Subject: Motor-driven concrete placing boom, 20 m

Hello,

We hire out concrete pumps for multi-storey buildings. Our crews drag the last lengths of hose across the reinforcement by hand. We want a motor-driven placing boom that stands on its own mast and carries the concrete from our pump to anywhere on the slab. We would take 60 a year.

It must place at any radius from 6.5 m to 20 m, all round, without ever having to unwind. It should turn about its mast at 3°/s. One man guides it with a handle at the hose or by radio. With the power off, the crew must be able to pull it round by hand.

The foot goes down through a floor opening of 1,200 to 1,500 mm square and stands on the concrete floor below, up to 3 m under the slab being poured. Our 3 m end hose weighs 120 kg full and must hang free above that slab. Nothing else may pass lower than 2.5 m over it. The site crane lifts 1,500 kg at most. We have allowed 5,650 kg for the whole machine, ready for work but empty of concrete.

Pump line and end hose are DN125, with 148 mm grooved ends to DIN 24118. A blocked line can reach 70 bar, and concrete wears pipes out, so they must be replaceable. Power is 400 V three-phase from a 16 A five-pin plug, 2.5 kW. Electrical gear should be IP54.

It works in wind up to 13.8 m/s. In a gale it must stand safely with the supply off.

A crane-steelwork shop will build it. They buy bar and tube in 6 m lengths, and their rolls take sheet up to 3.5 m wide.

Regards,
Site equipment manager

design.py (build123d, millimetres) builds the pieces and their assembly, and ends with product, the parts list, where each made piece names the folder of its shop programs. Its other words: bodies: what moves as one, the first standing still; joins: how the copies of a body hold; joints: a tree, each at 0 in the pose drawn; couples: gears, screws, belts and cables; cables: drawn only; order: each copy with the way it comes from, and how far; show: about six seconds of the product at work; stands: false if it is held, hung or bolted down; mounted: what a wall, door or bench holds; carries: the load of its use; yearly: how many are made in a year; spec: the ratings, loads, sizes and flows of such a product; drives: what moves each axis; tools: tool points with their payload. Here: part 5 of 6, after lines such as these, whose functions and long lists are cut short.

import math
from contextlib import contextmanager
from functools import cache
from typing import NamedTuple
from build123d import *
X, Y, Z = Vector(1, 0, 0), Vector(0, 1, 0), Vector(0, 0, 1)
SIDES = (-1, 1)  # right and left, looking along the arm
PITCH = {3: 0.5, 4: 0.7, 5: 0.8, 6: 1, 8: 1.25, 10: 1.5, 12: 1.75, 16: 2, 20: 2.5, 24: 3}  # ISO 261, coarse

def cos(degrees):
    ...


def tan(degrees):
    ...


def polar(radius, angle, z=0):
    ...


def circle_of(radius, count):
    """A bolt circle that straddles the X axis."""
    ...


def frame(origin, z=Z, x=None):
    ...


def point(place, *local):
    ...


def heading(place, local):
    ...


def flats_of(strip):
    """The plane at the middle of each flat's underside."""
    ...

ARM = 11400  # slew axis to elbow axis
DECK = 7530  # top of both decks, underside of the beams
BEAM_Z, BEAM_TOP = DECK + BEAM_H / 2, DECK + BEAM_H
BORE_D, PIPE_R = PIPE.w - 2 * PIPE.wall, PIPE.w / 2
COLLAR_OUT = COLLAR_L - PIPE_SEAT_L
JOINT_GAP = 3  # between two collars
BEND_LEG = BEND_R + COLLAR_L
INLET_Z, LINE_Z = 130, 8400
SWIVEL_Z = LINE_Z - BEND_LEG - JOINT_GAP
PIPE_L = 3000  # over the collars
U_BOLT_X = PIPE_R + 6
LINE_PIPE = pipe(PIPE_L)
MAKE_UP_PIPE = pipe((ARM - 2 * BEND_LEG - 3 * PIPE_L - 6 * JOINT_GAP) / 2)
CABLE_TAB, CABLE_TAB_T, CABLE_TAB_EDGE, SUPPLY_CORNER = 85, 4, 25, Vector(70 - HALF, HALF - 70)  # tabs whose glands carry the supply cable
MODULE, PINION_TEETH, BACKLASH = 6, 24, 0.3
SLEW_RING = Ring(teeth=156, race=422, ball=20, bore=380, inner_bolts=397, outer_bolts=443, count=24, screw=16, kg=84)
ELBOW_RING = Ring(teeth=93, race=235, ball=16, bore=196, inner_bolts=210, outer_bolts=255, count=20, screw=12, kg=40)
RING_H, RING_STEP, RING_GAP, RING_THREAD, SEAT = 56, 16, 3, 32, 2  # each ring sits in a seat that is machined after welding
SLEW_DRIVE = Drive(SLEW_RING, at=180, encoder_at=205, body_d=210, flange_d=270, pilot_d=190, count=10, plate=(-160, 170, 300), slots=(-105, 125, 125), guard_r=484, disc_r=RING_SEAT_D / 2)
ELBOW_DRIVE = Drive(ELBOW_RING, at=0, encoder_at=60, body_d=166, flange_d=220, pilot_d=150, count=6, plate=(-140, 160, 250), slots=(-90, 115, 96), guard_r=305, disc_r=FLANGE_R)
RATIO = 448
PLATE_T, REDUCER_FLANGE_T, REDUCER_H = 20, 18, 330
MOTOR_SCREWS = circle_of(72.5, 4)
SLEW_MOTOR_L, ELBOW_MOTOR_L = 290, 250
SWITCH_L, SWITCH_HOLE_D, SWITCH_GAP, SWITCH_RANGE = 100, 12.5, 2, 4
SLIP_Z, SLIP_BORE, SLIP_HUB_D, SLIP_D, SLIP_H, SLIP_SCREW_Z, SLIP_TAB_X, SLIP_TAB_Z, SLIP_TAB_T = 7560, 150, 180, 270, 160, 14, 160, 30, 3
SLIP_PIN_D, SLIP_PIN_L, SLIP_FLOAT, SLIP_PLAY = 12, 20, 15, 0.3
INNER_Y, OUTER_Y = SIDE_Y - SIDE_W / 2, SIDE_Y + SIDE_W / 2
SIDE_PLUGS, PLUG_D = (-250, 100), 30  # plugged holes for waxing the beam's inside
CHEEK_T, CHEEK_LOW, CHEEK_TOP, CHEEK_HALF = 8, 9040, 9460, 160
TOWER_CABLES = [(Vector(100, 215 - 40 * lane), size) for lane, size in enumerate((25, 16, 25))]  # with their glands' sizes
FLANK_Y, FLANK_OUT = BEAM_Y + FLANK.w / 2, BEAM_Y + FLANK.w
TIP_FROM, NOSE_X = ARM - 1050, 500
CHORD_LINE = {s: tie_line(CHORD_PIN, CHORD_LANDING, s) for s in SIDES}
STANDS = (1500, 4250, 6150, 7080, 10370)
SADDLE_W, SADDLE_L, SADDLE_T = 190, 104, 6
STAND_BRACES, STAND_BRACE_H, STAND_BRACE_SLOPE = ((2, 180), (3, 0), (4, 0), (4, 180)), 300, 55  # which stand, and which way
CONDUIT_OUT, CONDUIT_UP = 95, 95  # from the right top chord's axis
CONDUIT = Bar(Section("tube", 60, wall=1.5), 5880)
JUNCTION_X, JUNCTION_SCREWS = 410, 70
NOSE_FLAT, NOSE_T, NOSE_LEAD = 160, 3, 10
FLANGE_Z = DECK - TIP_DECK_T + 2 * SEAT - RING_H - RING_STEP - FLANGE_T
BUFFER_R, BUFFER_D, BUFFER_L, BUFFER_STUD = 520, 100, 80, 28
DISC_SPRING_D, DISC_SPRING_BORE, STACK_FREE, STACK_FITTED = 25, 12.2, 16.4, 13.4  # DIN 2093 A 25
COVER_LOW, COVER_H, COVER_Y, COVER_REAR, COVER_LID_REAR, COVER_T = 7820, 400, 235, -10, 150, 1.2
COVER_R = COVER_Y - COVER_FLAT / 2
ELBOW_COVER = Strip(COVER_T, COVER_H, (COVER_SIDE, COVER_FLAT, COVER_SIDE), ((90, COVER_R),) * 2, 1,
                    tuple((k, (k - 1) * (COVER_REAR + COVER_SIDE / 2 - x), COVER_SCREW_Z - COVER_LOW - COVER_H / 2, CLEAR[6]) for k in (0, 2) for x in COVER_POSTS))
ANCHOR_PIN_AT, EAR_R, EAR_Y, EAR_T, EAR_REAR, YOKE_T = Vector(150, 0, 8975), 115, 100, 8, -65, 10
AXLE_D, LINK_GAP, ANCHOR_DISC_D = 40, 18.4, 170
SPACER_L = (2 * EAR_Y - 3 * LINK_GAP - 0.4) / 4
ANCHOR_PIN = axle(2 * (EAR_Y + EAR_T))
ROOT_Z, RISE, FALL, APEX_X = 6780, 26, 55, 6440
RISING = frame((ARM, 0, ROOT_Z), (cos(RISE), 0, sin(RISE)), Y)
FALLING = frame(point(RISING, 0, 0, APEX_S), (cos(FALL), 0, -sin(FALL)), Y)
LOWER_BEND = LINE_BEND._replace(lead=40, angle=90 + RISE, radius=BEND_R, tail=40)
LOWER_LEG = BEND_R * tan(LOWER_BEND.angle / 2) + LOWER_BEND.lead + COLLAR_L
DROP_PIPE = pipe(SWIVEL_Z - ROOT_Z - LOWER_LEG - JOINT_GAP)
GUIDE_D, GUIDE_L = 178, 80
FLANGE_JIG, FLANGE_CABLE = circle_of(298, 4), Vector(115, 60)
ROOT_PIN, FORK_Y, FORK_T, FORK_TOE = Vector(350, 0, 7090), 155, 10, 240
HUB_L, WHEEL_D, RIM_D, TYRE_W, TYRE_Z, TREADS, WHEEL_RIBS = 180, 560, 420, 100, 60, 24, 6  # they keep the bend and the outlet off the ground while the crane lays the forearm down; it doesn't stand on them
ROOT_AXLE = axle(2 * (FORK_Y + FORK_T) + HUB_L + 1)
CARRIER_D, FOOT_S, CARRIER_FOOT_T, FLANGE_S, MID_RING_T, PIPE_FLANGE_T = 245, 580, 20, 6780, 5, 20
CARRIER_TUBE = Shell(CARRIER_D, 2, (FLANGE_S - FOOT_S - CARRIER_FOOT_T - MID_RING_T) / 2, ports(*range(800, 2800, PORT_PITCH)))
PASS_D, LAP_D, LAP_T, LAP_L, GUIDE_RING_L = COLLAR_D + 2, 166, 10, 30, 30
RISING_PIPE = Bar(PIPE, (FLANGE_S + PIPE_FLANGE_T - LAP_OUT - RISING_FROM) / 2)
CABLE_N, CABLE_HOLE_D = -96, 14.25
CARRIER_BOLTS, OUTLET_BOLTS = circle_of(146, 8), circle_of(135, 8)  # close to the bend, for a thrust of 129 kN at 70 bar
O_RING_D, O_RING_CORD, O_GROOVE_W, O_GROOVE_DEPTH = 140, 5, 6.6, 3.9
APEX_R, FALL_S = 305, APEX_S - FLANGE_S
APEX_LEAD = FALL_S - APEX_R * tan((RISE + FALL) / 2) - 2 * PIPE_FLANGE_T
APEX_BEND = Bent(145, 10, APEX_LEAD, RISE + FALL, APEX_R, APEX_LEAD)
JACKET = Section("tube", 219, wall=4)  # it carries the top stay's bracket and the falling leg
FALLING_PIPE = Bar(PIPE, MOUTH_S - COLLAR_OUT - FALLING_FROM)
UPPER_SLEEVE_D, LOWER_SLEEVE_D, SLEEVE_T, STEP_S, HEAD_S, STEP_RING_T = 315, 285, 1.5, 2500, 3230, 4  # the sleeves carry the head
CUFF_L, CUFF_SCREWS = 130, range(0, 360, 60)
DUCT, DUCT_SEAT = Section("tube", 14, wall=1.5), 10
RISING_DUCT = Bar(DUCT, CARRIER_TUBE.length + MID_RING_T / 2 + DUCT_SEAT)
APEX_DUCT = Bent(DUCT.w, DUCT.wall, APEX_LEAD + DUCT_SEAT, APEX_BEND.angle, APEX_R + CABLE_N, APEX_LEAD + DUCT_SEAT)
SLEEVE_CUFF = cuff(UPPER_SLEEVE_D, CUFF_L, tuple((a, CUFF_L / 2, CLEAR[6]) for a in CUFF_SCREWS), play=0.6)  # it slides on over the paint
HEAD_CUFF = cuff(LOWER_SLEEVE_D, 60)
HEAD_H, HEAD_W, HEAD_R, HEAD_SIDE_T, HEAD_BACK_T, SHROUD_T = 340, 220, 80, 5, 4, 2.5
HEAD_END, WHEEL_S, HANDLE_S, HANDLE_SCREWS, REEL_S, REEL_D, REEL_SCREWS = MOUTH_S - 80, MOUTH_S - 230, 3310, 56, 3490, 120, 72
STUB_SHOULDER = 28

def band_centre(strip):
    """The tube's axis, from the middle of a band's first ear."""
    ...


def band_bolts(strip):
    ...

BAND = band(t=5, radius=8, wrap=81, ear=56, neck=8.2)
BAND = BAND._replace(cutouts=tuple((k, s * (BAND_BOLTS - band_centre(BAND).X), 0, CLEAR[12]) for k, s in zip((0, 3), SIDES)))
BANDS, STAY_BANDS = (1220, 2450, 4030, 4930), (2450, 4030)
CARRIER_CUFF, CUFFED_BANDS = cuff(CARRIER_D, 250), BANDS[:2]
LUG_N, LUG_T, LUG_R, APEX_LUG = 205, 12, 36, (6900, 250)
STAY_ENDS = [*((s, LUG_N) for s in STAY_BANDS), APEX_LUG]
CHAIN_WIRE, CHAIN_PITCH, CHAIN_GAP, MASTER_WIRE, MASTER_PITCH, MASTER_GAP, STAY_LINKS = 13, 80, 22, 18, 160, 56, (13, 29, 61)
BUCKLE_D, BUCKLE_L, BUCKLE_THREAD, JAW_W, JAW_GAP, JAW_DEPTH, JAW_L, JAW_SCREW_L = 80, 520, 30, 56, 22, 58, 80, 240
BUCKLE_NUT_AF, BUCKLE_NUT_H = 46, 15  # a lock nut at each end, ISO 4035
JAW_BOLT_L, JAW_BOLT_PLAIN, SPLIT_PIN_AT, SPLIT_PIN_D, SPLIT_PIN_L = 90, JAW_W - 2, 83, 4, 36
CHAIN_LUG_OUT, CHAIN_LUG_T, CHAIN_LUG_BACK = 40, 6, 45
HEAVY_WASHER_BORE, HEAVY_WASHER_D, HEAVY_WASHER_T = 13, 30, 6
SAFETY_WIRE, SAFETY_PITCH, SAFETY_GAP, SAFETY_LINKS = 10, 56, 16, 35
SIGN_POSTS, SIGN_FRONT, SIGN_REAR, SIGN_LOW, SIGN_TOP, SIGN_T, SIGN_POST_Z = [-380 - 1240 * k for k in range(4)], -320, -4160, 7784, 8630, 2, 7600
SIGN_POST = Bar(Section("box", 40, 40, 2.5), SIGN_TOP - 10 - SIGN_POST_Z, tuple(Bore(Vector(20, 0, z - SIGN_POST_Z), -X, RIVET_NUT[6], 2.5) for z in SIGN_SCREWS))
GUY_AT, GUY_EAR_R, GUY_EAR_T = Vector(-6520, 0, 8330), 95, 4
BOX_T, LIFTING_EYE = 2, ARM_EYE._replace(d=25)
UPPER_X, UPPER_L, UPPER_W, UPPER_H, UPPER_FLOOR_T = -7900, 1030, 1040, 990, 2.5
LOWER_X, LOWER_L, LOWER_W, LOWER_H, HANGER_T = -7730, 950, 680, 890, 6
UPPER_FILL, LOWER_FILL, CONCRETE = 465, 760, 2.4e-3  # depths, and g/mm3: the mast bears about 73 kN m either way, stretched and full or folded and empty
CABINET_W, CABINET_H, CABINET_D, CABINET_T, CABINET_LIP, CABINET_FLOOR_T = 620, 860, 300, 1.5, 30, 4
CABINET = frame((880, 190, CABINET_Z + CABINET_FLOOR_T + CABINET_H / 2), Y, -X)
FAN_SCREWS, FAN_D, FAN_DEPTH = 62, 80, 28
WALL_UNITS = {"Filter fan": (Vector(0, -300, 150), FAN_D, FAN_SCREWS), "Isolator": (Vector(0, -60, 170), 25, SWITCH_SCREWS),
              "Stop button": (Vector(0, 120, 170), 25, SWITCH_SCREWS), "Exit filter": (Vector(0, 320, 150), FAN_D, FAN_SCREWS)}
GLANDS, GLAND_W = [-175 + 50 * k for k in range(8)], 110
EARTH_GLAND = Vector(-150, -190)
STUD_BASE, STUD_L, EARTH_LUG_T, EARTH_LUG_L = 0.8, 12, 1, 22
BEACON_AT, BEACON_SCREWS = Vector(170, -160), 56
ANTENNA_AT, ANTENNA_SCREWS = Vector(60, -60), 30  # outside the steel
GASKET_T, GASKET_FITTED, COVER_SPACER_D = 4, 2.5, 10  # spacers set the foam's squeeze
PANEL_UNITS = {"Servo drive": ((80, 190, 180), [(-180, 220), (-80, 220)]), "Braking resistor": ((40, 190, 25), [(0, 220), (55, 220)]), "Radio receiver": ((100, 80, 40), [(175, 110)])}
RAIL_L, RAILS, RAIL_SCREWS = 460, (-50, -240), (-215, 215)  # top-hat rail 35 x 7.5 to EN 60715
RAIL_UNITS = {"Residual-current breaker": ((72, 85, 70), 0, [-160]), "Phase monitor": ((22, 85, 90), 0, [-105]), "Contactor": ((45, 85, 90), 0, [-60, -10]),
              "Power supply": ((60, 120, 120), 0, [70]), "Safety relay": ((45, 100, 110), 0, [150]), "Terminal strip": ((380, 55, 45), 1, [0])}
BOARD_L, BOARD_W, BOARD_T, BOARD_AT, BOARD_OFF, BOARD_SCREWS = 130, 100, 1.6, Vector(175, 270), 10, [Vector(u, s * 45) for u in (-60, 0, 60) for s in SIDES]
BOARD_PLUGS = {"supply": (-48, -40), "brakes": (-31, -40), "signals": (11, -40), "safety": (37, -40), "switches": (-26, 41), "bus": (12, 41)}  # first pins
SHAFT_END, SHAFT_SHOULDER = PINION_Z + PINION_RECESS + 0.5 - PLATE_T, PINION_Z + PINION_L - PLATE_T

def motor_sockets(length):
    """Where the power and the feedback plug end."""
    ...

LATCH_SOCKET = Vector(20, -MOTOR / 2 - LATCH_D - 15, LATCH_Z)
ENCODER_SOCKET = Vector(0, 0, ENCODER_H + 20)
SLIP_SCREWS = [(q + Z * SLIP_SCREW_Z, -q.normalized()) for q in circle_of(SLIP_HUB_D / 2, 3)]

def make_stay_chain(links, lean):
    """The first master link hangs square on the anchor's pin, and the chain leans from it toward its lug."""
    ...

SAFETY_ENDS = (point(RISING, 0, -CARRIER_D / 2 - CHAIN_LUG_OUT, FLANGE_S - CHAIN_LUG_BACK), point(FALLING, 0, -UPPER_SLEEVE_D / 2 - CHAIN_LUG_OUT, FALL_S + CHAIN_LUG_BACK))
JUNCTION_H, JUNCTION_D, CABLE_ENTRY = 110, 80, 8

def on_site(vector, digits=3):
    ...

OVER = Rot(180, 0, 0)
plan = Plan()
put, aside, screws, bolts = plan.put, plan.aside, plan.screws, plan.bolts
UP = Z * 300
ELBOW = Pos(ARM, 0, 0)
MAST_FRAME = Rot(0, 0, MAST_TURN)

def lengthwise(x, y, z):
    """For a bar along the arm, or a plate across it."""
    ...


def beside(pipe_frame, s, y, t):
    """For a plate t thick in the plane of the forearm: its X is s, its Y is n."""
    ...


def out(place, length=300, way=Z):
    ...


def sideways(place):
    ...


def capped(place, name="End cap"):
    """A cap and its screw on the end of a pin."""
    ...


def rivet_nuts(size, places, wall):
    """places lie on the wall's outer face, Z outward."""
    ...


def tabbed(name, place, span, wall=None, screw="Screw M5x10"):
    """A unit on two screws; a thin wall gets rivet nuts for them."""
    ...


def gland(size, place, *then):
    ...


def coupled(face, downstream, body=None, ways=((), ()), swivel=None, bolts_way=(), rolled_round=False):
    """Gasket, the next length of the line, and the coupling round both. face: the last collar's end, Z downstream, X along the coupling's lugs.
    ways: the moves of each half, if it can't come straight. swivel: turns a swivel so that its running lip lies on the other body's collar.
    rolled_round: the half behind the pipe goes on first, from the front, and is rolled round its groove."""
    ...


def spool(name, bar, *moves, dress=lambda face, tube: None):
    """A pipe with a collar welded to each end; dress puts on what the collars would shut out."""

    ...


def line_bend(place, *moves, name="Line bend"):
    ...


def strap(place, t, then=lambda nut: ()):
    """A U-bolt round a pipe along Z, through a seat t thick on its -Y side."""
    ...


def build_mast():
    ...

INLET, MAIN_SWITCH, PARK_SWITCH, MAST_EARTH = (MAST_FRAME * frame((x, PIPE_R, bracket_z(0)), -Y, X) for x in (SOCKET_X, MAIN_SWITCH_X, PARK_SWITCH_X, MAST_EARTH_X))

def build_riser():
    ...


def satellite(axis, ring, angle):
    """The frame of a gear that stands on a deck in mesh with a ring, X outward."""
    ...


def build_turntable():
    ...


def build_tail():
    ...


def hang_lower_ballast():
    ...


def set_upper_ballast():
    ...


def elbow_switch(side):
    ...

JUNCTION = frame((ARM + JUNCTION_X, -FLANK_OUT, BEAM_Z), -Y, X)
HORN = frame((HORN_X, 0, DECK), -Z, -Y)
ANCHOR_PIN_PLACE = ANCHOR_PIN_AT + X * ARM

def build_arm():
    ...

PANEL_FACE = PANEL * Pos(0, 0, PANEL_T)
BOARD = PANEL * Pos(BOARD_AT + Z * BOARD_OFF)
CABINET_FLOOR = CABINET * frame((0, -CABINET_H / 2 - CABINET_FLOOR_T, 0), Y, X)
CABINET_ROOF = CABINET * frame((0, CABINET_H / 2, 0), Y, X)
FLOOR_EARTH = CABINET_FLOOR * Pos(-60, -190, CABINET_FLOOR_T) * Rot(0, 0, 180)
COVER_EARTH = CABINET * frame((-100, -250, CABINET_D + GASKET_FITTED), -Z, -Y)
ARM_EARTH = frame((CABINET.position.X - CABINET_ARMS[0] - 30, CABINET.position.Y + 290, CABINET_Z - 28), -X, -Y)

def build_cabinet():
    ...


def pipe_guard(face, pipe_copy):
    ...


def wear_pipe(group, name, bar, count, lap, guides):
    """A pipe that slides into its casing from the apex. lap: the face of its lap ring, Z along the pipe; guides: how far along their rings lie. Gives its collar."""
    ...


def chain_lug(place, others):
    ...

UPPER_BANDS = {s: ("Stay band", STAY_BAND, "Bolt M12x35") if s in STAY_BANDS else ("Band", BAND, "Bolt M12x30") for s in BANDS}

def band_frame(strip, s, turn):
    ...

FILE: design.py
def carrier(face):
    """The tube that carries the forearm, and the rising pipe inside it."""
    back, start = -out(RISING, CARRIER_TUBE.length + 300), FOOT_S + CARRIER_FOOT_T
    with aside("carrier", out(RISING, 400)):
        flange = put("Carrier flange", RISING * Pos(0, 0, FLANGE_S))
        duct = put("Rising duct", RISING * Pos(0, CABLE_N, start - DUCT_SEAT + RISING_DUCT.length), -out(RISING, 100), weld=flange)
        upper = put("Carrier tube", RISING * Pos(0, 0, FLANGE_S - CARRIER_TUBE.length), back, weld=flange)
        ring = put("Mid ring", RISING * Pos(0, 0, start + CARRIER_TUBE.length), -out(RISING, 100), weld=[upper, duct])
        put("Rising duct", RISING * Pos(0, CABLE_N, start - DUCT_SEAT), -out(RISING, 100), weld=ring)
        lower = put("Carrier tube", RISING * Pos(0, 0, start), back, weld=ring)
        for s in CUFFED_BANDS[::-1]:
            put("Carrier cuff", RISING * Pos(0, 0, s - BAND.width / 2 - CARRIER_CUFF.length - 5), back, weld=lower)
        sleeve = put("Root sleeve", RISING * Pos(0, 0, start) * Rot(0, 0, 180), -out(RISING, 200), weld=lower)  # its seam lies opposite the tube's
        foot = put("Carrier foot", RISING * Pos(0, 0, FOOT_S), -out(RISING, 100), weld=[lower, sleeve])
        gland(16, RISING * Pos(0, CABLE_N, FOOT_S) * OVER)
        for s in SIDES:
            put("Root lug", beside(RISING, FOOT_S, s * (FORK_Y - 1 - FORK_T / 2), FORK_T), Y * s * 100, weld=foot)
        chain_lug(RISING * frame((CHAIN_LUG_T / 2, -CARRIER_D / 2, FLANGE_S), -X, -Z), [flange, upper])
        for s, (name, strip, _) in UPPER_BANDS.items():  # the upper halves are welded on, so that the stays can't draw them along
            top = put(name, band_frame(strip, s, 0), out(RISING, 200, Y), weld=upper if s > FLANGE_S - CARRIER_TUBE.length else lower)
            if s in STAY_BANDS:
                put("Band lug", beside(RISING, s, 0, LUG_T), out(RISING, 100, Y), weld=top)
        lap = FLANGE_S + PIPE_FLANGE_T
        return wear_pipe("rising pipe", "Rising pipe", RISING_PIPE, 2, RISING * Pos(0, 0, lap) * OVER, [lap - s for s in (start + CARRIER_TUBE.length, FOOT_S + GUIDE_RING_L / 2)])


def lay_line():
    coupled(Pos(0, 0, SWIVEL_Z) * Rot(0, 0, 90), line_bend(Pos(0, 0, LINE_Z - BEND_LEG), UP, -X * 2000, Z * 1500), ways=((), (X * 330, -Y * 700)), swivel=Pos(), bolts_way=(-X * 120, Z * 2000))
    x, threaded = BEND_LEG, (X * 40, Z * 25, X * 12000)
    for lay, length in ((spool("Line pipe", LINE_PIPE, *threaded), PIPE_L), (spool("Line pipe", LINE_PIPE, *threaded), PIPE_L), (spool("Make-up pipe", MAKE_UP_PIPE, X * 40, Z * 600), MAKE_UP_PIPE.length + 2 * COLLAR_OUT),
                        (spool("Line pipe", LINE_PIPE, X * 40, Z * 600, dress=pipe_guard), PIPE_L), (spool("Make-up pipe", MAKE_UP_PIPE, X * 40, Z * 25, X * 2000), MAKE_UP_PIPE.length + 2 * COLLAR_OUT),
                        (line_bend(frame((ARM, 0, LINE_Z - BEND_LEG), Z, -X), X * 40, Z * 110, X * 1200), 0)):
        past_brace = [polar(150, way) for stand, way in STAND_BRACES if 0 < (x - STANDS[stand]) * cos(way) < STAND_BRACE_H]
        coupled(lengthwise(x, 0, LINE_Z), lay, ways=((), (-Z * 130, *past_brace, -Z * 270, -Y * 700)))
        x += JOINT_GAP + length
    for x in STANDS:
        strap(lengthwise(x, 0, LINE_Z), SADDLE_T, lambda nut: (-UP, *sideways(nut)))
    coupled(frame((ARM, 0, LINE_Z - BEND_LEG), -Z, Y), spool("Drop pipe", DROP_PIPE, -Z * 1200), "forearm", ways=((X * 100,), (-Z * 70, X * 200, -Y * 700)), swivel=Rot(0, 180, 0), rolled_round=True)
    for name, radius in (("Nut M12", GUIDE_D / 2), ("Bolt M12x35", PIPE_R + 35)):  # they centre the swivel, and lock
        screws(name, [ELBOW * frame(q + Z * (FLANGE_Z - GUIDE_L / 2), q) for q in circle_of(radius, 3)], 38)
    coupled(frame((ARM, 0, ROOT_Z + LOWER_LEG + JOINT_GAP), -Z, Y), line_bend(frame((ARM, 0, ROOT_Z + LOWER_LEG), -Z, X), -UP, name="Lower bend"))
    coupled(RISING * Pos(0, 0, LOWER_LEG), carrier, ways=((out(RISING, 190, Y), out(RISING, 500), Y * 700), ()))


def wheel(body, place):
    plan.step([plan.copy("Wheel disc", place, body), plan.copy("Tyre", place, body)], out(place))


WHEELS = {"root wheel": frame(ROOT_PIN + Vector(ARM, -FORK_Y - FORK_T - 0.5), -Y),
          **{f"{word} wheel": FALLING * frame((s * (HEAD_W / 2 + HEAD_SIDE_T + STUB_SHOULDER + 0.5), 0, WHEEL_S), X * s) for s, word in zip(SIDES, ("right", "left"))}}
HANDLE, REEL = (FALLING * frame((0, -HEAD_H / 2, s), -Y, X) for s in (HANDLE_S, REEL_S))

def build_forearm():
    axle_place = frame(ROOT_PIN + Vector(ARM, FORK_Y + FORK_T), -Y)
    put("Root axle", axle_place, Y * 500)
    capped(axle_place * OVER)
    wheel("root wheel", WHEELS["root wheel"])
    capped(axle_place * Pos(0, 0, ROOT_AXLE.length))
    for s, (_, strip, bolt) in UPPER_BANDS.items():
        put("Band", band_frame(BAND, s, 180), -out(RISING, 200, Y))
        bolts(bolt, [band_frame(strip, s, 0) * Pos(at) for at in band_bolts(strip)], sum(half.t - band_centre(half).Z for half in (strip, BAND)))
    start = FLANGE_S + 2 * PIPE_FLANGE_T
    with aside("apex", out(RISING)):
        place = RISING * frame(Z * start, X, Z)
        bend = put("Apex bend", place)
        duct = put("Apex duct", place * Pos(-DUCT_SEAT, -CABLE_N, 0), Y * 300)
        elbow = plan.copy("Jacket elbow", place)
        plan.step([elbow], Y * 300, turn={"at": on_site(point(place, APEX_LEAD, APEX_R, 0)), "axis": on_site(heading(place, Z)), "angle": 120})
        flange = put("Bend inlet flange", RISING * Pos(0, 0, start) * Rot(0, 180, 0), -out(RISING), weld=[bend, duct])
        outlet = put("Bend outlet flange", FALLING * Pos(0, 0, FALL_S - 2 * PIPE_FLANGE_T), out(FALLING), weld=[bend, duct])
        for end, ring in ((outlet, FALLING * Pos(0, 0, FALL_S - 2 * PIPE_FLANGE_T - APEX_LEAD) * Rot(0, 0, 90)), (flange, RISING * Pos(0, 0, start))):
            for half in (ring, ring * Rot(0, 0, 180)):
                put("Jacket ring", half, -out(half, 300, X), weld=[elbow, end])
        put("Apex bracket", beside(RISING, start, 0, LUG_T), out(RISING, 300, Y), weld=[elbow, flange])
        put("O-ring", RISING * Pos(0, 0, start - PIPE_FLANGE_T + O_GROOVE_DEPTH / 2), -out(RISING, 50))
        put("O-ring", FALLING * Pos(0, 0, FALL_S - PIPE_FLANGE_T - O_GROOVE_DEPTH / 2), out(FALLING, 50))
    bolts("Bolt M16x65", [RISING * Pos(q + Z * start) for q in CARRIER_BOLTS], 2 * PIPE_FLANGE_T, sideways)
    down = out(FALLING, FALLING_PIPE.length + 100)
    with aside("falling leg", out(FALLING)):
        flange = put("Falling flange", FALLING * Pos(0, 0, FALL_S) * Rot(0, 180, 0))
        duct = put("Falling duct", FALLING * Pos(0, CABLE_N, FALL_S - DUCT_SEAT), out(FALLING, 100), weld=flange)
        upper = put("Upper sleeve", FALLING * Pos(0, 0, FALL_S), down, weld=flange)
        rivet_nuts(6, [FALLING * frame(polar(UPPER_SLEEVE_D / 2, a, STEP_S - CUFF_L / 2), polar(1, a)) for a in CUFF_SCREWS], upper)
        put("Sleeve cuff", FALLING * Pos(0, 0, STEP_S - CUFF_L), down)
        screws("Button screw M6x10", [FALLING * frame(polar(SLEEVE_CUFF.d / 2, a, STEP_S - CUFF_L / 2), polar(1, a)) for a in CUFF_SCREWS])
        ring = put("Step ring", FALLING * Pos(0, 0, STEP_S), down, weld=upper)
        lower = put("Lower sleeve", FALLING * Pos(0, 0, STEP_S + STEP_RING_T), down, weld=ring)
        collar = put("Head cuff", FALLING * Pos(0, 0, HEAD_S - HEAD_CUFF.length), down, weld=lower)
        back = put("Head back", FALLING * Pos(0, 0, HEAD_S), down, weld=[lower, collar, duct])
        shroud = put("Head shroud", FALLING * frame(Z * HEAD_END, -Z, Y), down, weld=back)
        for s in SIDES:
            side = put("Head side", beside(FALLING, HEAD_S + HEAD_BACK_T, s * (HEAD_W + HEAD_SIDE_T) / 2, HEAD_SIDE_T), Y * s * 100, weld=[back, shroud])
            put("Stub axle", FALLING * frame((s * (HEAD_W / 2 + HEAD_SIDE_T), 0, WHEEL_S), X * s), Y * s * 100, weld=side)
        chain_lug(FALLING * frame((-CHAIN_LUG_T / 2, -UPPER_SLEEVE_D / 2, FALL_S), X, Z), [flange, upper])
        lap = FALL_S - PIPE_FLANGE_T
        wear_pipe("falling pipe", "Falling pipe", FALLING_PIPE, 1, FALLING * Pos(0, 0, lap), [HEAD_END - lap])  # its collar takes the end hose
    screws("Bolt M16x40", [FALLING * Pos(q + Z * (FALL_S - 2 * PIPE_FLANGE_T)) * OVER for q in OUTLET_BOLTS], then=sideways)
    tabbed("Cable reel", REEL, REEL_SCREWS, shroud)
    tabbed("Handle", HANDLE, HANDLE_SCREWS, shroud, "Wing screw M5x10")
    for body in ("right wheel", "left wheel"):
        wheel(body, WHEELS[body])
        capped(WHEELS[body] * Pos(0, 0, HUB_L + 0.5))
    put("Safety chain", frame(SAFETY_ENDS[0] + Vector(0, -(CHAIN_LUG_T + SAFETY_WIRE) / 2, 6), -Y, X), -Y * 100)
    eyes = [frame(end - Y * (CHAIN_LUG_T / 2 + SAFETY_WIRE), -Y, X) for end in SAFETY_ENDS]
    screws("Heavy washer M12", eyes)
    bolts("Bolt M12x40", [eye * Pos(0, 0, HEAVY_WASHER_T) for eye in eyes], HEAVY_WASHER_T + SAFETY_WIRE + CHAIN_LUG_T)


STAY_OFFSETS = [k * (SPACER_L + LINK_GAP) for k in (0, 1, -1)]


def stay_line(k):
    """The way a stay leaves the anchor, the bend of its first master link, and its lug."""
    s, n = STAY_ENDS[k]
    end = point(RISING, 0, n, s)
    way = (end - ANCHOR_PIN_PLACE).normalized()
    return way, ANCHOR_PIN_PLACE + Y * STAY_OFFSETS[k] + way * (MASTER_PITCH - AXLE_D / 2), end


def stay_chain(k):
    _, a, b = stay_line(k)
    return make_stay_chain(STAY_LINKS[k], math.degrees(math.asin((b - a).normalized().Y)))


def hang_stays():
    """Each stay is a chain on the anchor's pin, and a turnbuckle from it to its lug."""
    pins = []
    plan.step([plan.copy("Anchor spacer", frame(ANCHOR_PIN_PLACE + Y * (k * (SPACER_L + LINK_GAP) + 0.2 - EAR_Y), Y)) for k in range(4)], X * 300)
    for k, word in enumerate(("Lower", "Middle", "Top")):
        way, a, b = stay_line(k)
        along = (b - a).normalized()
        across = (Y - along * along.Y).normalized()
        hook = a + along * (STAY_LINKS[k] * CHAIN_PITCH + MASTER_PITCH - 10)
        put(f"{word} chain", frame(a - way * MASTER_PITCH, Y, way), way * 300)
        jaws = [frame(hook, along, across.cross(along)), frame(b, -along, along.cross(across))]
        body = frame((hook + b) / 2 - along * BUCKLE_L / 2, along)
        nuts = [plan.copy("Turnbuckle nut", body * Pos(0, 0, z)) for z in (-BUCKLE_NUT_H, BUCKLE_L)]
        plan.step([plan.copy("Turnbuckle body", body), *(plan.copy("Turnbuckle jaw", jaw) for jaw in jaws), *nuts], along.cross(across) * 300)
        pins += [frame(end - across * JAW_W / 2, -across) for end in (hook, b)]
    screws("Jaw bolt", pins, JAW_BOLT_L + 10)
    screws("Stiff nut M20", [pin * Pos(0, 0, -JAW_W) * OVER for pin in pins], 45)
    for pin in pins:
        put("Split pin", pin * Pos(0, 0, -SPLIT_PIN_AT), -out(pin, 50, X))
    put("Anchor pin", frame(ANCHOR_PIN_PLACE - Y * ANCHOR_PIN.length / 2, Y), Y * 300)
    for s in SIDES:
        capped(frame(ANCHOR_PIN_PLACE + Y * s * ANCHOR_PIN.length / 2, Y * s), "Anchor disc")


def cover_elbow():
    cover = ELBOW * frame((NOSE_X + NOSE_LEAD + COVER_R + COVER_T, 0, COVER_LOW + COVER_H / 2), -X, -Y)
    with aside("elbow cover", X * 900):
        wall = put("Elbow cover", cover)
        put("Cover lid", ELBOW * Pos(0, 0, COVER_LOW + COVER_H), UP, weld=wall)
    screws("Button screw M6x10", [cover * flats_of(ELBOW_COVER)[k] * Pos(u, v, 0) * OVER for k, u, v, _ in ELBOW_COVER.cutouts])


build_mast()
build_riser()
plan.body = "arm"
build_turntable()
build_tail()
build_arm()
hang_lower_ballast()  # one box goes on with the arm and the other after the forearm, which keeps the mast within its moment; they come off in reverse
build_cabinet()
lay_line()
build_forearm()
hang_stays()
plan.body = "arm"
set_upper_ballast()
cover_elbow()

# ================================================================ cables

CABLE_LANE, CABLE_PITCH = 285, 14  # they lie side by side between the beam and the tower


def run(body, d, *corners):
    """Stations of a cable along straights, with a bend of about four diameters' radius at each corner, tighter where a straight is short."""
    corners = [Vector(corner) for corner in corners]
    legs = [b - a for a, b in zip(corners, corners[1:])]
    stations = [(corners[0], legs[0])]
    for corner, before, after in zip(corners[1:], legs, legs[1:]):
        reach = min(max(4 * d * tan(before.get_angle(after) / 2), d), 0.49 * before.length, 0.49 * after.length)
        stations += [(corner - before.normalized() * reach, before), (corner + after.normalized() * reach, after)]
    return [[body, on_site(at, 1), on_site(way.normalized())] for at, way in (*stations, (corners[-1], legs[-1]))]


def cable(d, *corners, after=(), finish="black rubber", body="arm"):
    return {"d": d, "finish": finish, "through": [*run(body, d, *corners), *after]}


def terminal(name, u=0, v=0, k=0):
    """A point on the front of a unit in the cabinet."""
    if name in BOARD_PLUGS:
        return point(BOARD, *BOARD_PLUGS[name], BOARD_T)
    if name in RAIL_UNITS:
        (_, _, depth), rail, places = RAIL_UNITS[name]
        return point(PANEL_FACE, places[k] + u, RAILS[rail] + v, depth)
    (_, _, depth), places = PANEL_UNITS[name]
    return point(PANEL_FACE, places[k][0] + u, places[k][1] + v, depth)


def at_depth(at, w):
    return Vector(at.X, CABINET.position.Y + w, at.Z)


def jumper(a, b, w, d=5):
    """Cores from one unit's front to another's, w from the cabinet's back."""
    return cable(d, a, at_depth(a, w), at_depth(b, w), b, finish="grey plastic")


def from_wall(name, to, w, d, v=0):
    at = point(CABINET, WALL_UNITS[name][0] + Vector(CABINET_W / 2, v))
    inside = at + X * 50
    return cable(d, at, inside, at_depth(inside + X * 40, w), at_depth(to, w), to, finish="grey plastic")


def from_gland(k):
    """From the terminal strip, out through a gland, and over the front beam into the turntable."""
    end, gland, y = terminal("Terminal strip", GLANDS[k]), point(CABINET_FLOOR, GLANDS[k], -GLAND_W, 0), CABLE_LANE - CABLE_PITCH * k
    low, high = BEAM_Z - 60, BEAM_TOP + 16
    return [end, at_depth(end, GLAND_W), (gland.X, gland.Y, low), (gland.X - 110, y, low), (510, y, low), (510, y, high), (250, y, high)]


def to_slew(k, d, *rest):
    way = from_gland(k)
    return cable(d, *way, (130, way[-1][1], BEAM_Z + 20), *rest)


def to_elbow(k, d, lane):
    """Up the tower, across its head, and through the conduit to the junction box."""
    way, line = from_gland(k), CHORD_LINE[-1].place * Pos(polar(14, 120 * lane) + (-CONDUIT_OUT, CONDUIT_UP))
    x, z, up = 20 * lane - 20, CHEEK_TOP + 60 + 18 * lane, TOWER_CABLES[lane][0]
    box = point(JUNCTION, 20 - JUNCTION_SCREWS - 10, 30 - 20 * lane, 20 + 20 * lane)
    return cable(d, *way, (150, way[-1][1], BEAM_TOP + 120), up + Z * (BEAM_TOP + 500), up + Z * z, (x - 150, -100, z), point(line, 0, 0, -170),
                 point(line, 0, 0, 2 * CONDUIT.length + 15), box - X * 40, box)


def from_junction(u, *rest, d):
    """Out of the top of the junction box and in over the tip frame, under the cover."""
    top = point(JUNCTION, u, JUNCTION_H / 2, 55)
    return cable(d, top, (top.X, top.Y, BEAM_TOP + 20), *rest)


def under_junction(u, d, *corners):
    """Along the right tip side to the underside of the junction box."""
    end = point(JUNCTION, u, -JUNCTION_H / 2, 16)
    z = DECK + 10 + (40 - u) / 4
    return cable(d, *corners, (corners[-1][0], end.Y, z), (end.X, end.Y, z), end)


def motor_plugs(axis, ring, angle, length):
    return [point(satellite(axis, ring, angle) * Pos(0, 0, PLATE_T + REDUCER_H), socket) for socket in motor_sockets(length)]


SLEW_PLUGS, ELBOW_PLUGS = motor_plugs(Pos(), SLEW_RING, SLEW_DRIVE.at, SLEW_MOTOR_L), motor_plugs(ELBOW, ELBOW_RING, ELBOW_DRIVE.at, ELBOW_MOTOR_L)
SLEW_SENSOR, ELBOW_SENSOR = (point(satellite(axis, kit.ring, kit.encoder_at), ENCODER_SOCKET) for axis, kit in ((Pos(), SLEW_DRIVE), (ELBOW, ELBOW_DRIVE)))
OVER_TIP = BEAM_TOP + 20


def supply_cables():
    """From the inlet to the main isolator, up a corner of the mast from gland to gland to the slip ring's hub, and from its case to the cabinet."""
    inlet, feed, top = point(INLET, 0, 33, 42), point(MAIN_SWITCH, 18, 36, 42), point(MAIN_SWITCH, -18, 36, 42)
    hub, case, way = SUPPLY_CORNER.normalized() * (SLIP_BORE + SLIP_HUB_D) / 4, Y * (SLIP_D + SLIP_HUB_D) / 4, from_gland(0)
    climb = [point(MAST_FRAME, at + Z * z) for at, z in ((SUPPLY_CORNER, top.Z + 600), (SUPPLY_CORNER, 7180), (hub, 7180), (hub, SLIP_Z))]
    return [cable(14, inlet, inlet + Z * 130, feed + Z * 130, feed, body="mast"), cable(14, top, top + Z * 200, *climb, body="mast"),
            cable(14, *way[:-1], (190, *way[-1][1:]), case + Z * way[-1][2], case + Z * (SLIP_Z + SLIP_H))]


def parking_cables():
    """From the key, behind the riser, into the main isolator's case, where it joins two cores of the supply cable; and from the cabinet to the latch."""
    key, case, behind = point(PARK_SWITCH, 0, 36, 20), point(MAIN_SWITCH, 0, 36, 15), heading(MAST_FRAME, Y) * 50
    plug, y = point(satellite(Pos(), SLEW_RING, SLEW_DRIVE.at) * Pos(0, 0, PLATE_T + REDUCER_H), LATCH_SOCKET), CABLE_LANE - CABLE_PITCH * 7
    way, z = from_gland(7), BEAM_Z + 40
    return [cable(6, key, key + Z * 50, key + Z * 50 + behind, case + Z * 50 + behind, case + Z * 50, case, body="mast"),
            cable(7, *way, (130, y, z), (plug.X, y, z), (plug.X, y, plug.Z), plug)]


def coil(body, start, z, turns):
    """Stations at each quarter of a helix round the elbow's pipe, going down."""
    radius, fall = 100, 25
    return [[body, on_site(point(ELBOW, polar(radius, start + 90 * k, z - fall * k)), 1), on_site((polar(radius * math.pi / 2, start + 90 * k + 90) - Z * fall).normalized())] for k in range(4 * turns)]


def handle_cable():
    """In two loose turns round the elbow's pipe, which open and close as it swings, then through the forearm's ducts."""
    hole, bend = point(ELBOW, FLANGE_CABLE), RISING * frame(Z * (FLANGE_S + 2 * PIPE_FLANGE_T), X, Z) * Pos(APEX_LEAD, APEX_R)
    arc = [point(bend, polar(APEX_DUCT.radius / cos(APEX_BEND.angle / 16), APEX_BEND.angle * k / 16 - 90)) for k in range(1, 16, 2)]
    forearm = run("forearm", 7, hole + Z * (FLANGE_Z + 70), hole + Z * (FLANGE_Z - 110), point(RISING, 110, 20, 350), point(RISING, 70, -70, 400),
                  point(RISING, 0, CABLE_N, 460), *arc, point(FALLING, 0, CABLE_N, REEL_S), point(REEL, 0, 0, -CABLE_ENTRY))
    top = point(JUNCTION, -45, JUNCTION_H / 2, 30)
    return cable(7, top, (top.X, top.Y, OVER_TIP), (top.X - 40, -165, OVER_TIP), (ARM + 110, -150, OVER_TIP), (ARM + 100, -60, OVER_TIP),
                 after=[*coil("arm", 0, OVER_TIP - 30, 1), *coil("forearm", 0, OVER_TIP - 130, 1), *forearm])


def switch_cable(side):
    end, behind = (point(elbow_switch(side), 0, 0, SWITCH_L + z) for z in (0, 25))
    x, y, z = behind.X - 40 - 8 * side, -FLANK_OUT - 110, behind.Z - 15 * (side + 1)
    return under_junction(20 * side, 5, end, behind, (x, behind.Y - 25, z), (x, y, z), (x, y, DECK + 20 - 5 * side))


def fan_cable():
    at, to = point(CABINET, WALL_UNITS["Filter fan"][0] + Vector(CABINET_W / 2 - FAN_DEPTH, FAN_D / 2 - 2)), terminal("Power supply", 22, -20)
    return cable(4, at, at + X * 40, at_depth(to + Z * -60, 200), at_depth(to, 200), to, finish="grey plastic")


def earth(stud, *corners, body="arm"):
    """An earth wire from the lug on a stud."""
    return {"d": 5, "finish": "#7fb800 plastic", "through": run(body, 5, *(point(stud, EARTH_LUG_L + x, 0, STUD_BASE + 3) for x in (0, 25)), *corners)}


def earth_wires():
    strip, gland = terminal("Terminal strip", -182), point(CABINET_FLOOR, EARTH_GLAND)
    lug = point(FLOOR_EARTH, EARTH_LUG_L, 0, STUD_BASE + 3)
    return [earth(FLOOR_EARTH, lug + Vector(45, 0, 60), at_depth(strip, 190), strip),
            earth(COVER_EARTH, *(point(CABINET, u, v, 255) for u, v in ((-100, -340), (60, -390), (60, -290))), at_depth(strip - X * 8, 230), strip - X * 8),
            earth(ARM_EARTH, gland - Z * 100, gland + Z * 90, at_depth(strip - X * 4 - Z * 8, 150), strip - X * 4 - Z * 8),
            earth(MAST_EARTH, point(INLET, -75, 0, 40), point(INLET, -42, 0, 40), body="mast")]


# Supply rails
#   400 V 3~ 16 A, N, PE: inlet and main isolator at the mast's foot > supply cable 7 x 2.5 > slip ring > terminals > service isolator > breaker, with the phase monitor on a branch > two contactors in series > both servo drives
#   24 V 5 A, short-circuit proof: power supply, behind the breaker > safety relay, the drives' logic and the fan, 1.1 A; > the board's 3 A fuse > all the rest, 2.2 A, and 0.3 more while the latch is pulsed
#   PE goes from the inlet to the mast's stud, over a way of the slip ring to the earth terminals, and on to the rail and panel, the studs of cabinet, cover and arm, the drives and each motor's case
# Consumers
#   slew motor, 3.6 A and 11 A peak:    drive 1, cable 4 x 1.5 with a pair for its brake; its encoder has a screened cable to drive 1
#   elbow motor, 2.5 A and 7.5 A peak:  drive 2, the same two cables through the conduit and the junction box
#   brakes, 24 V 0.7 A each:            the board's outputs "brakes", in series with the safety relay's delayed contacts
#   brake release, 24 V 0.3 A:          the third output at "brakes", cable 4 x 0.75; its signal switch goes to "switches", and blocks both drives while the brake is latched open
#   park switch:                        two cores of the supply cable and two ways of the slip ring > terminals > the board's inputs "switches"
#   absolute encoders, handle, radio:   one CAN line: drive 1 > drive 2 > radio > the board's "bus" > terminals; those at the elbow by the signal cable 18 x 0.5 and the junction box
#   filter fan, 24 V 0.13 A:            straight from the power supply
#   two limit switches:                 the board's inputs "switches"
#   beacon and horn:                    the board's outputs "signals"
#   stop buttons on cabinet, handle and radio: two channels of the safety relay, for a stop of category 1. Its instant contacts put both drives on their quick-stop ramps, and tell the board at "safety";
#                                       after 3 s its delayed contacts drop both contactors, the drives' torque and the brakes together
# The radio's transmitter is bought with its receiver and carried by the operator, and is not drawn
# With a pinion drawn out of mesh, the motor's and the ring's encoder disagree, and the controller blocks that drive.
# Each run is drawn as one cable that ends at a unit's front, without its single cores
CABLES = [
    *supply_cables(),
    *parking_cables(),
    *(to_slew(k, d, (plug.X, CABLE_LANE - CABLE_PITCH * k, BEAM_Z + 20), (plug.X, CABLE_LANE - CABLE_PITCH * k, plug.Z), plug) for k, d, plug in zip((1, 2), (12, 8), SLEW_PLUGS)),
    to_slew(3, 7, (-330, CABLE_LANE - CABLE_PITCH * 3, BEAM_Z + 20), (-330, SLEW_SENSOR.Y, BEAM_Z + 20), (SLEW_SENSOR.X, SLEW_SENSOR.Y, BEAM_Z + 20), SLEW_SENSOR),
    *(to_elbow(4 + lane, d, lane) for lane, d in enumerate((12, 8, 12))),
    *(from_junction(u, (ARM + JUNCTION_X + u, y, OVER_TIP), (plug.X, y, plug.Z), plug, d=d) for u, y, d, plug in zip((-5, -22), (-160, -185), (12, 8), ELBOW_PLUGS)),
    from_junction(-36, (ARM + JUNCTION_X - 36, -195, OVER_TIP), (ARM + 210, -150, OVER_TIP), (ARM + 210, 100, OVER_TIP), (ELBOW_SENSOR.X, ELBOW_SENSOR.Y, OVER_TIP), ELBOW_SENSOR, d=7),
    *(switch_cable(side) for side in SIDES),
    under_junction(40, 12, point(HORN, 0, -60, 32), point(HORN, 0, -160, 32), (TIP_FROM, -150, DECK - 30), (ARM - 900, -310, DECK - 130), (ARM - 750, -310, DECK - 110), (ARM - 730, -310, DECK + 10)),
    handle_cable(),
    cable(7, point(REEL, 0, -REEL_D / 2, 30), point(HANDLE, 0, 40, 30), body="forearm"),
    from_wall("Isolator", terminal("Terminal strip", -160), 150, 10, -6),
    from_wall("Isolator", terminal("Residual-current breaker", 0, -12), 215, 10, 6),
    from_wall("Stop button", terminal("Safety relay", 0, 20), 225, 6),
    jumper(terminal("Residual-current breaker", 0, 12), terminal("Phase monitor"), 140),
    jumper(terminal("Residual-current breaker", -20, 12), terminal("Contactor", 0, -12), 165, 8),
    jumper(terminal("Residual-current breaker", 20, 12), terminal("Power supply", 0, -20), 185),
    jumper(terminal("Contactor", 0, 12), terminal("Contactor", 0, -12, 1), 145, 8),
    *(jumper(terminal("Contactor", 24 * k - 12, 12, 1), terminal("Servo drive", 0, -80, k), 240, 8) for k in (0, 1)),
    *(jumper(terminal("Safety relay", 20 * k - 10, -20), terminal("Contactor", 12, 0, k), 160 + 10 * k) for k in (0, 1)),
    *(jumper(terminal("Servo drive", -25, -80, k), terminal("Terminal strip", GLANDS[1 + 3 * k] + 15), 260, 10) for k in (0, 1)),
    *(jumper(terminal("Servo drive", 25, -80, k), terminal("Terminal strip", GLANDS[2 + 3 * k] + 15), 275, 8) for k in (0, 1)),
    *(jumper(terminal("Servo drive", 0, 80, k), terminal("Braking resistor", 0, 80, k), 225 + 10 * k) for k in (0, 1)),
    *(jumper(terminal("Safety relay", 20 * k - 10, 5), terminal("Servo drive", 25, 0, k), 245 + 8 * k) for k in (0, 1)),
    jumper(terminal("Servo drive", -25, 25), terminal("Servo drive", -25, 25, 1), 225),
    jumper(terminal("Servo drive", 25, 25, 1), terminal("Radio receiver", -38, -25), 225),
    jumper(terminal("Radio receiver", -30, 25), terminal("bus"), 100),
    jumper(terminal("Radio receiver", 30, -25), terminal("Safety relay", 12, 22), 150),
    jumper(terminal("Power supply", -15, 20), terminal("supply"), 160),
    jumper(terminal("Power supply", 15, 20), terminal("Safety relay", -12, 22), 160),
    *(jumper(terminal("Power supply", 20 * k - 10, 0), terminal("Servo drive", -25, 0, k), 205 + 8 * k) for k in (0, 1)),
    fan_cable(),
    *earth_wires(),
    jumper(terminal("Phase monitor", 0, 15), terminal("Safety relay", 0, -8), 195),
    jumper(terminal("safety"), terminal("Safety relay", 15, 12), 170),
    jumper(terminal("brakes"), terminal("Safety relay", -15, 12), 180),
    jumper(terminal("Safety relay", 0, -24), terminal("Terminal strip", 160), 150, 6),
    *(jumper(terminal(plug) - X * 8, terminal("Terminal strip", u), w) for plug, u, w in (("signals", 140, 190), ("switches", 110, 200), ("bus", 60, 210))),
    cable(5, point(CABINET_ROOF, BEACON_AT + Z * (CABINET_T - CABLE_ENTRY)), point(CABINET_ROOF, BEACON_AT - Z * 120), at_depth(terminal("signals"), -BEACON_AT.Y), terminal("signals"), finish="grey plastic"),
    cable(5, point(CABINET_ROOF, ANTENNA_AT + Z * (CABINET_T - CABLE_ENTRY)), point(CABINET_ROOF, ANTENNA_AT - Z * 50), at_depth(point(CABINET_ROOF, ANTENNA_AT - Z * 90), 120),
          at_depth(terminal("Radio receiver", 0, 30), 120), terminal("Radio receiver", 0, 30)),  # coaxial
    cable(10, GUY_AT + Z * 60, (SIGN_POSTS[-1] - SIGN_POST.section.w / 2, SIGN_POST.section.w / 2 - INNER_Y, SIGN_TOP - 30), finish="steel"),  # wire rope that steadies the sign
]

# ================================================================ pieces: material and finish, or what is bought

S355, S235, SHEET = "structural steel S355", "mild steel S235", "steel DC01"
YELLOW, GREY, BLACK, SILVER, MAGENTA, ZINC = "#f7c600 paint", "#47484b paint", "#1e1e20 paint", "#b4b6ba paint", "#a3136b paint", "zinc steel"
MADE = {
    (S355, GREY): "Foot plate, Foot gusset, Base tie, Lower chord, Upper chord, Mast tie, Mast brace, Short brace, Riser bracket, Cap band, Cap plate, Cap web, Cap rib, Ring stool, Ring seat, Hanger frame, Hanger gusset, Hoist lug, Lifting eye, "
                  "Turning flange, Striker, Striker pad, Fork cheek, Carrier tube, Root sleeve, Carrier foot, Root lug, Mid ring, Carrier flange, Chain lug",
    (S235, GREY): "Cable tab, Elbow guard, Elbow mesh guard, Elbow guard floor, Guard post, Rising duct, Apex duct, Falling duct, Lower floor, Lower half, Skid, Upper floor, Upper half, Upper lid, Filler cover, Box lug, Box strap, Spreader",
    (S355, YELLOW): "Turntable deck, Side beam, Side beam cap, Front beam, Arm pad, Cross beam, Joint plate, Tower foot, Tower leg, Tower cheek, Head beam, Jack block, Slew drive plate, Elbow drive plate, Pin sleeve, Eye plate, "
                    "Tail beam, Splice plate, Ballast carrier, Carrier rib, Haunch web, Haunch strap, Stay lug, Tail tie, Tail stay, Guy ear, Root beam, Tip beam, Root plate, Beam cap, Drain boss, Node, Bulkhead, Chord root, "
                    "Right chord tip, Left chord tip, Right diagonal, Left diagonal, Right truss post, Left truss post, Right web strut, Left web strut, Root cross tie, Tip cross tie, "
                    "Tip side, Rear tip side, Strut seat, Leg seat, Diaphragm, Tip deck, Stop lug, Brake lug, Post leg, Post strut, Post back, Post web, Post head, Kingpin, Anchor sleeve, Anchor yoke, Anchor ear, Head back, Head side, Stub axle",
    (S235, YELLOW): "Sign post, Beam pad, Arm eye, Stand post, Stand brace, Saddle, Tower cap, Tie cap, Slip ring stay, Cabinet arm, Step bar, Step cap, Conduit holder, Cable bracket, Switch tab, Tip nose, Cover post, Step ring, Head shroud, Cabinet floor",
    (SHEET, YELLOW): "Slew hood, Hood end, Elbow cover, Cover lid, Upper sleeve, Sleeve cuff, Lower sleeve, Head cuff, Cabinet body, Cabinet roof, Cabinet lintel, Cabinet cover",
    (S235, BLACK): "Walkway, Conduit, Step rail, Anchor disc, Guard collar, Carrier cuff",
    (S355, SILVER): "Collar, Line pipe, Riser top, Make-up pipe, Drop pipe, Rising pipe, Falling pipe, Lap ring, Guide ring, Pipe guard, Guard ring, Jacket ring, Apex bracket, Bend inlet flange, Band, Stay band, Band lug",
    (S235, SILVER): "Slew guard, Slew mesh guard, Slew guard floor",
    (S355, MAGENTA): "Guide sleeve, Bend outlet flange, Falling flange",
    (S235, ZINC): "End cap, Kingpin cap, Pin spacer, Brake bar",
    ("alloy steel 42CrMo4", ZINC): "Tie pin, Anchor pin, Root axle",
    ("case-hardening steel 16MnCr5", "blackened steel"): "Pinion",
    ("acetal (POM)", "black plastic"): "Encoder gear, Anchor spacer, Guy spool",
    ("phenolic laminate", "brown plastic"): "Brake shoe",
    ("phosphor bronze", "phosphor bronze"): "Anchor bush",
    ("aluminium 5052-H32", YELLOW): "Sign panel",
    ("aluminium 5052-H32", "aluminium"): "Name plate",
    ("galvanised steel DX51D", ZINC): "Mounting panel, Cap shim, Thin cap shim",
    ("foam", "black rubber"): "Cabinet gasket",
    ("FR4", "green plastic"): "Controller board",
}
STANDARDS = {"Bolt": "ISO4017", "Screw": "ISO4762", "Button screw": "ISO7380", "Pan screw": "ISO7045", "Set screw": "ISO4026", "Nut": "ISO4032", "Thin nut": "ISO4035", "Stiff nut": "ISO7040", "Washer": "ISO7089", "Standoff": "STANDOFF"}


def standard_of(name):
    kind, _, size = name.rpartition(" ")
    return "ISO4035 M12x1" if name == "Lock nut M12" else f"{STANDARDS[kind]} {size}" if kind in STANDARDS and size[0] == "M" and name not in BOUGHT else None


def thread(male, d, a, b, pitch=None):
    return {"male": male, "d": d, "pitch": pitch or PITCH[d], "from": list(Vector(a)), "to": list(Vector(b))}

def unit(bought, finish, kg, material="steel", threads=None):
    return {"bought": bought, "finish": finish, "material": material, "grams": round(kg * 1000), **({"threads": threads} if threads else {})}


def ring_units(joint, ring):
    name = f"four-point ball slewing ring bearing, sealed, raceway {2 * ring.race}, {ring.teeth} hardened teeth of module {MODULE}"
    holes = [thread(False, ring.screw, q, q + Z * RING_THREAD) for q in circle_of(ring.outer_bolts, ring.count)]
    return {f"{joint} gear ring": unit(name, "steel", 0.48 * ring.kg, threads=holes), f"{joint} inner ring": unit(name, "steel", 0.52 * ring.kg)}


def motor_units(joint, kw, brake, kg, option=""):
    name = f"AC servo motor 400 V {kw} kW 1500 rpm, flange 130, with encoder and 24 V spring brake of {brake} N m{option}"
    return {f"{joint} motor": unit(name, BLACK, 0.75 * kg), f"{joint} motor rotor": unit(name, "steel", 0.25 * kg), **({"Brake release": unit(name, BLACK, 0.9)} if option else {})}


def reducer_units(joint, torque, kg):
    name = f"planetary slewing reducer {RATIO}:1, {torque} N m, splined shaft ISO 14"
    return {f"{joint} reducer housing": unit(name, YELLOW, kg - 18, threads=[thread(False, 8, q + Z * REDUCER_H, q + Z * (REDUCER_H - 20)) for q in MOTOR_SCREWS]),
            f"{joint} reducer output": unit(name, "steel", 15, threads=[thread(False, 16, Z * SHAFT_END, Z * (SHAFT_END + 36))]), f"{joint} reducer input": unit(name, "steel", 3)}


def ballast_kg(length, width, depth):
    return (length - 2 * BOX_T) * (width - 2 * BOX_T) * depth * CONCRETE / 1000


UPPER_KG, LOWER_KG = ballast_kg(UPPER_L, UPPER_W, UPPER_FILL), ballast_kg(LOWER_L, LOWER_W, LOWER_FILL)
SLIP = f"through-bore slip ring, bore {SLIP_BORE}, five ways of 400 V 25 A and two for signals, IP65"
VANE = ", which has a latching weathervane release with 24 V 7 W solenoid and signal switch"
SWIVEL = "half of a two-bolt swivel clamp DN125 for 148 mm ends, with bronze thrust ring and grease nipple"
ENCODER = "multi-turn absolute encoder 24 V, CANopen, 58 mm"
WHEEL = f"solid rubber wheel {WHEEL_D} x {TYRE_W} on a steel disc, plain bore {AXLE_D}"
BUCKLE = f"closed-body turnbuckle M{BUCKLE_THREAD}, jaw and jaw, with lock nuts, 5 t"
BOUGHT = {
    **ring_units("Slew", SLEW_RING), **ring_units("Elbow", ELBOW_RING), **motor_units("Slew", 1.5, 6, 13, VANE), **motor_units("Elbow", 1, 4, 10.5),
    **reducer_units("Slew", 5000, 68), **reducer_units("Elbow", 2400, 45),
    "Slip ring hub": unit(SLIP, "aluminium", 3, "aluminium", [thread(False, 8, at, at + inward * (SLIP_HUB_D - SLIP_BORE) / 2) for at, inward in SLIP_SCREWS]),
    "Slip ring case": unit(SLIP, "#47484b plastic", 5, "aluminium"),
    "Disc springs": unit(f"stack of 8 disc springs DIN 2093 A {DISC_SPRING_D}, {STACK_FREE} free, 2.7 kN at {STACK_FITTED}", "blackened steel", 0.035, "spring steel"),
    "Encoder": unit(ENCODER, "black plastic", 0.4, "aluminium"),
    "Encoder shaft": unit(ENCODER, "steel", 0.1),
    "Limit switch": unit(f"inductive limit switch M12x1, flush, range {SWITCH_RANGE} mm, normally closed, 24 V", "chrome", 0.06, "brass", [thread(True, 12, Z * 0, Z * (SWITCH_L - 6), 1)]),
    "Buffer": unit(f"rubber buffer {BUFFER_D} x {BUFFER_L} with M16 stud", "black rubber", 0.95, "rubber", [thread(True, 16, Z * 0, -Z * BUFFER_STUD)]),
    "Line bend": unit("cast wear-steel concrete bend DN125, 90 degrees, R275, 148 mm ends", YELLOW, 13),
    "Lower bend": unit(f"cast wear-steel concrete bend DN125, {LOWER_BEND.angle} degrees, R275, 148 mm ends", GREY, 18),
    "Apex bend": unit(f"twin-wall concrete bend DN125, {APEX_BEND.angle} degrees, R{APEX_R}, hard liner in a steel shell, weld ends", SILVER, 20, S355),
    "Coupling half": unit("half of a two-bolt cup clamp DN125 for 148 mm ends", "#6b6d70 paint", 1.4),
    "Swivel half": unit(SWIVEL, "#6b6d70 paint", 1.6),
    "Thrust ring": unit(SWIVEL, "phosphor bronze", 0.07, "phosphor bronze"),
    "Swivel seal": unit("greased rotary lip seal DN125 for a swivel coupling", "black rubber", 0.1, "rubber NBR"),
    "Coupling gasket": unit("lip gasket DN125 for 148 mm ends", "black rubber", 0.1, "rubber NBR"),
    "U-bolt": unit("U-bolt M12 for 133 mm pipe", ZINC, 0.37, threads=[thread(True, 12, Y * y, Vector(45, y)) for y in (0, 2 * U_BOLT_X)]),
    "Jacket elbow": unit(f"butt-weld elbow EN 10253, {JACKET.w} x {JACKET.wall}, R{APEX_R}, cut to {APEX_BEND.angle} degrees", SILVER, 9.1, S235),
    "O-ring": {"bought": f"ORING {O_RING_D}x{O_RING_CORD}"},
    **{f"{word} chain": unit(f"grade 80 long-link chain {CHAIN_WIRE} x {CHAIN_PITCH}, {links} links and two master links", ZINC, 0.225 * links + 2) for word, links in zip(("Lower", "Middle", "Top"), STAY_LINKS)},
    "Safety chain": unit(f"long-link chain {SAFETY_WIRE} x {SAFETY_PITCH}, {SAFETY_LINKS} links", ZINC, 0.1 * SAFETY_LINKS),
    "Turnbuckle body": unit(BUCKLE, ZINC, 5, threads=[thread(False, BUCKLE_THREAD, Z * z, Z * (z + 45), 3.5) for z in (0, BUCKLE_L - 45)]),
    "Turnbuckle jaw": unit(BUCKLE, ZINC, 2.6, threads=[thread(True, BUCKLE_THREAD, Z * JAW_L, Z * (JAW_L + JAW_SCREW_L), 3.5)]),
    "Turnbuckle nut": unit(BUCKLE, ZINC, 0.13, threads=[thread(False, BUCKLE_THREAD, Z * 0, Z * BUCKLE_NUT_H, 3.5)]),
    "Jaw bolt": unit(f"shackle bolt M20 x {JAW_BOLT_L}, grade 10.9, plain shank {JAW_BOLT_PLAIN}, with split pin hole", ZINC, 0.29, threads=[thread(True, 20, -Z * JAW_BOLT_PLAIN, -Z * JAW_BOLT_L)]),
    "Split pin": {**unit(f"split pin ISO 1234 {SPLIT_PIN_D} x {SPLIT_PIN_L}", ZINC, 0.004), "set": True},
    "Wheel disc": unit(WHEEL, MAGENTA, 7),
    "Tyre": unit(WHEEL, "black rubber", 11, "rubber"),
    "Upper ballast": unit("ready-mixed concrete C25, upper box", "grey", UPPER_KG, "concrete"),
    "Lower ballast": unit("ready-mixed concrete C25, lower box", "grey", LOWER_KG, "concrete"),
    "Supply inlet": unit("IEC 60309 appliance inlet 400 V 16 A, 3P+N+E, IP67", "#47484b plastic", 0.4, "PA6"),
    "Junction box": unit("junction box IP67 with plug-in terminals", "black plastic", 0.7, "aluminium"),
    "Horn": unit("warning horn 24 V 5 W", YELLOW, 0.6, "ABS"),
    "Handle": unit("two-axis follow-up joystick 24 V, CANopen, with compass, dead-man grip, stop button and hose strap", "#47484b plastic", 0.7, "PA6"),
    "Cable reel": unit("spring cable reel, 4 m of 8 x 0.25, 24 V, IP65", "#47484b plastic", 1.1, "PA6"),
    "Antenna": unit("whip antenna 433 MHz on a roof base, with coaxial lead", "black plastic", 0.08, "ABS"),
    "Isolator": unit("enclosed lockable isolator switch 400 V 25 A, four poles", "#47484b plastic", 0.3, "PC"),
    "Park switch": unit("enclosed key switch 24 V, run and park, IP65", "#47484b plastic", 0.2, "PC"),
    "Stop button": unit("enclosed emergency stop button, two channels, 24 V", "red plastic", 0.2, "PC"),
    "Beacon": unit("LED beacon 24 V 5 W", "#9a9da2 plastic", 0.3, "PC"),
    **{f"Gland M{size}": unit(f"cable gland M{size}x1.5", "black plastic", kg, "PA6", [thread(True, size, Z * 0, -Z * 9, 1.5)]) for size, kg in ((16, 0.008), (25, 0.02))},
    "Conduit bush": unit(f"barbed end bush for steel conduit {CONDUIT.section.w}", "black rubber", 0.01, "rubber EPDM"),
    "Hole plug": unit(f"blanking plug for a hole of {PLUG_D}", "black rubber", 0.006, "rubber EPDM"),
    "Cover spacer": unit(f"spacer 5.3 x {COVER_SPACER_D} x {GASKET_FITTED}", ZINC, 0.001),
    "Slip ring pin": unit(f"stainless spacer sleeve 8.4 x {SLIP_PIN_D} x {SLIP_PIN_L}", "stainless steel", 0.009, "stainless steel 304"),
    "Earth stud": unit(f"earthing weld stud M6 x {STUD_L} with contact flange", "steel", 0.003, threads=[thread(True, 6, Z * STUD_BASE, Z * (STUD_BASE + STUD_L))]),
    "Earth lug": unit("ring terminal M6 for 6 mm2", "copper", 0.003, "copper"),
    "Filter fan": unit("filter fan 24 V 3 W, 25 m3/h, IP54", "#8b8e92 plastic", 0.3, "ABS"),
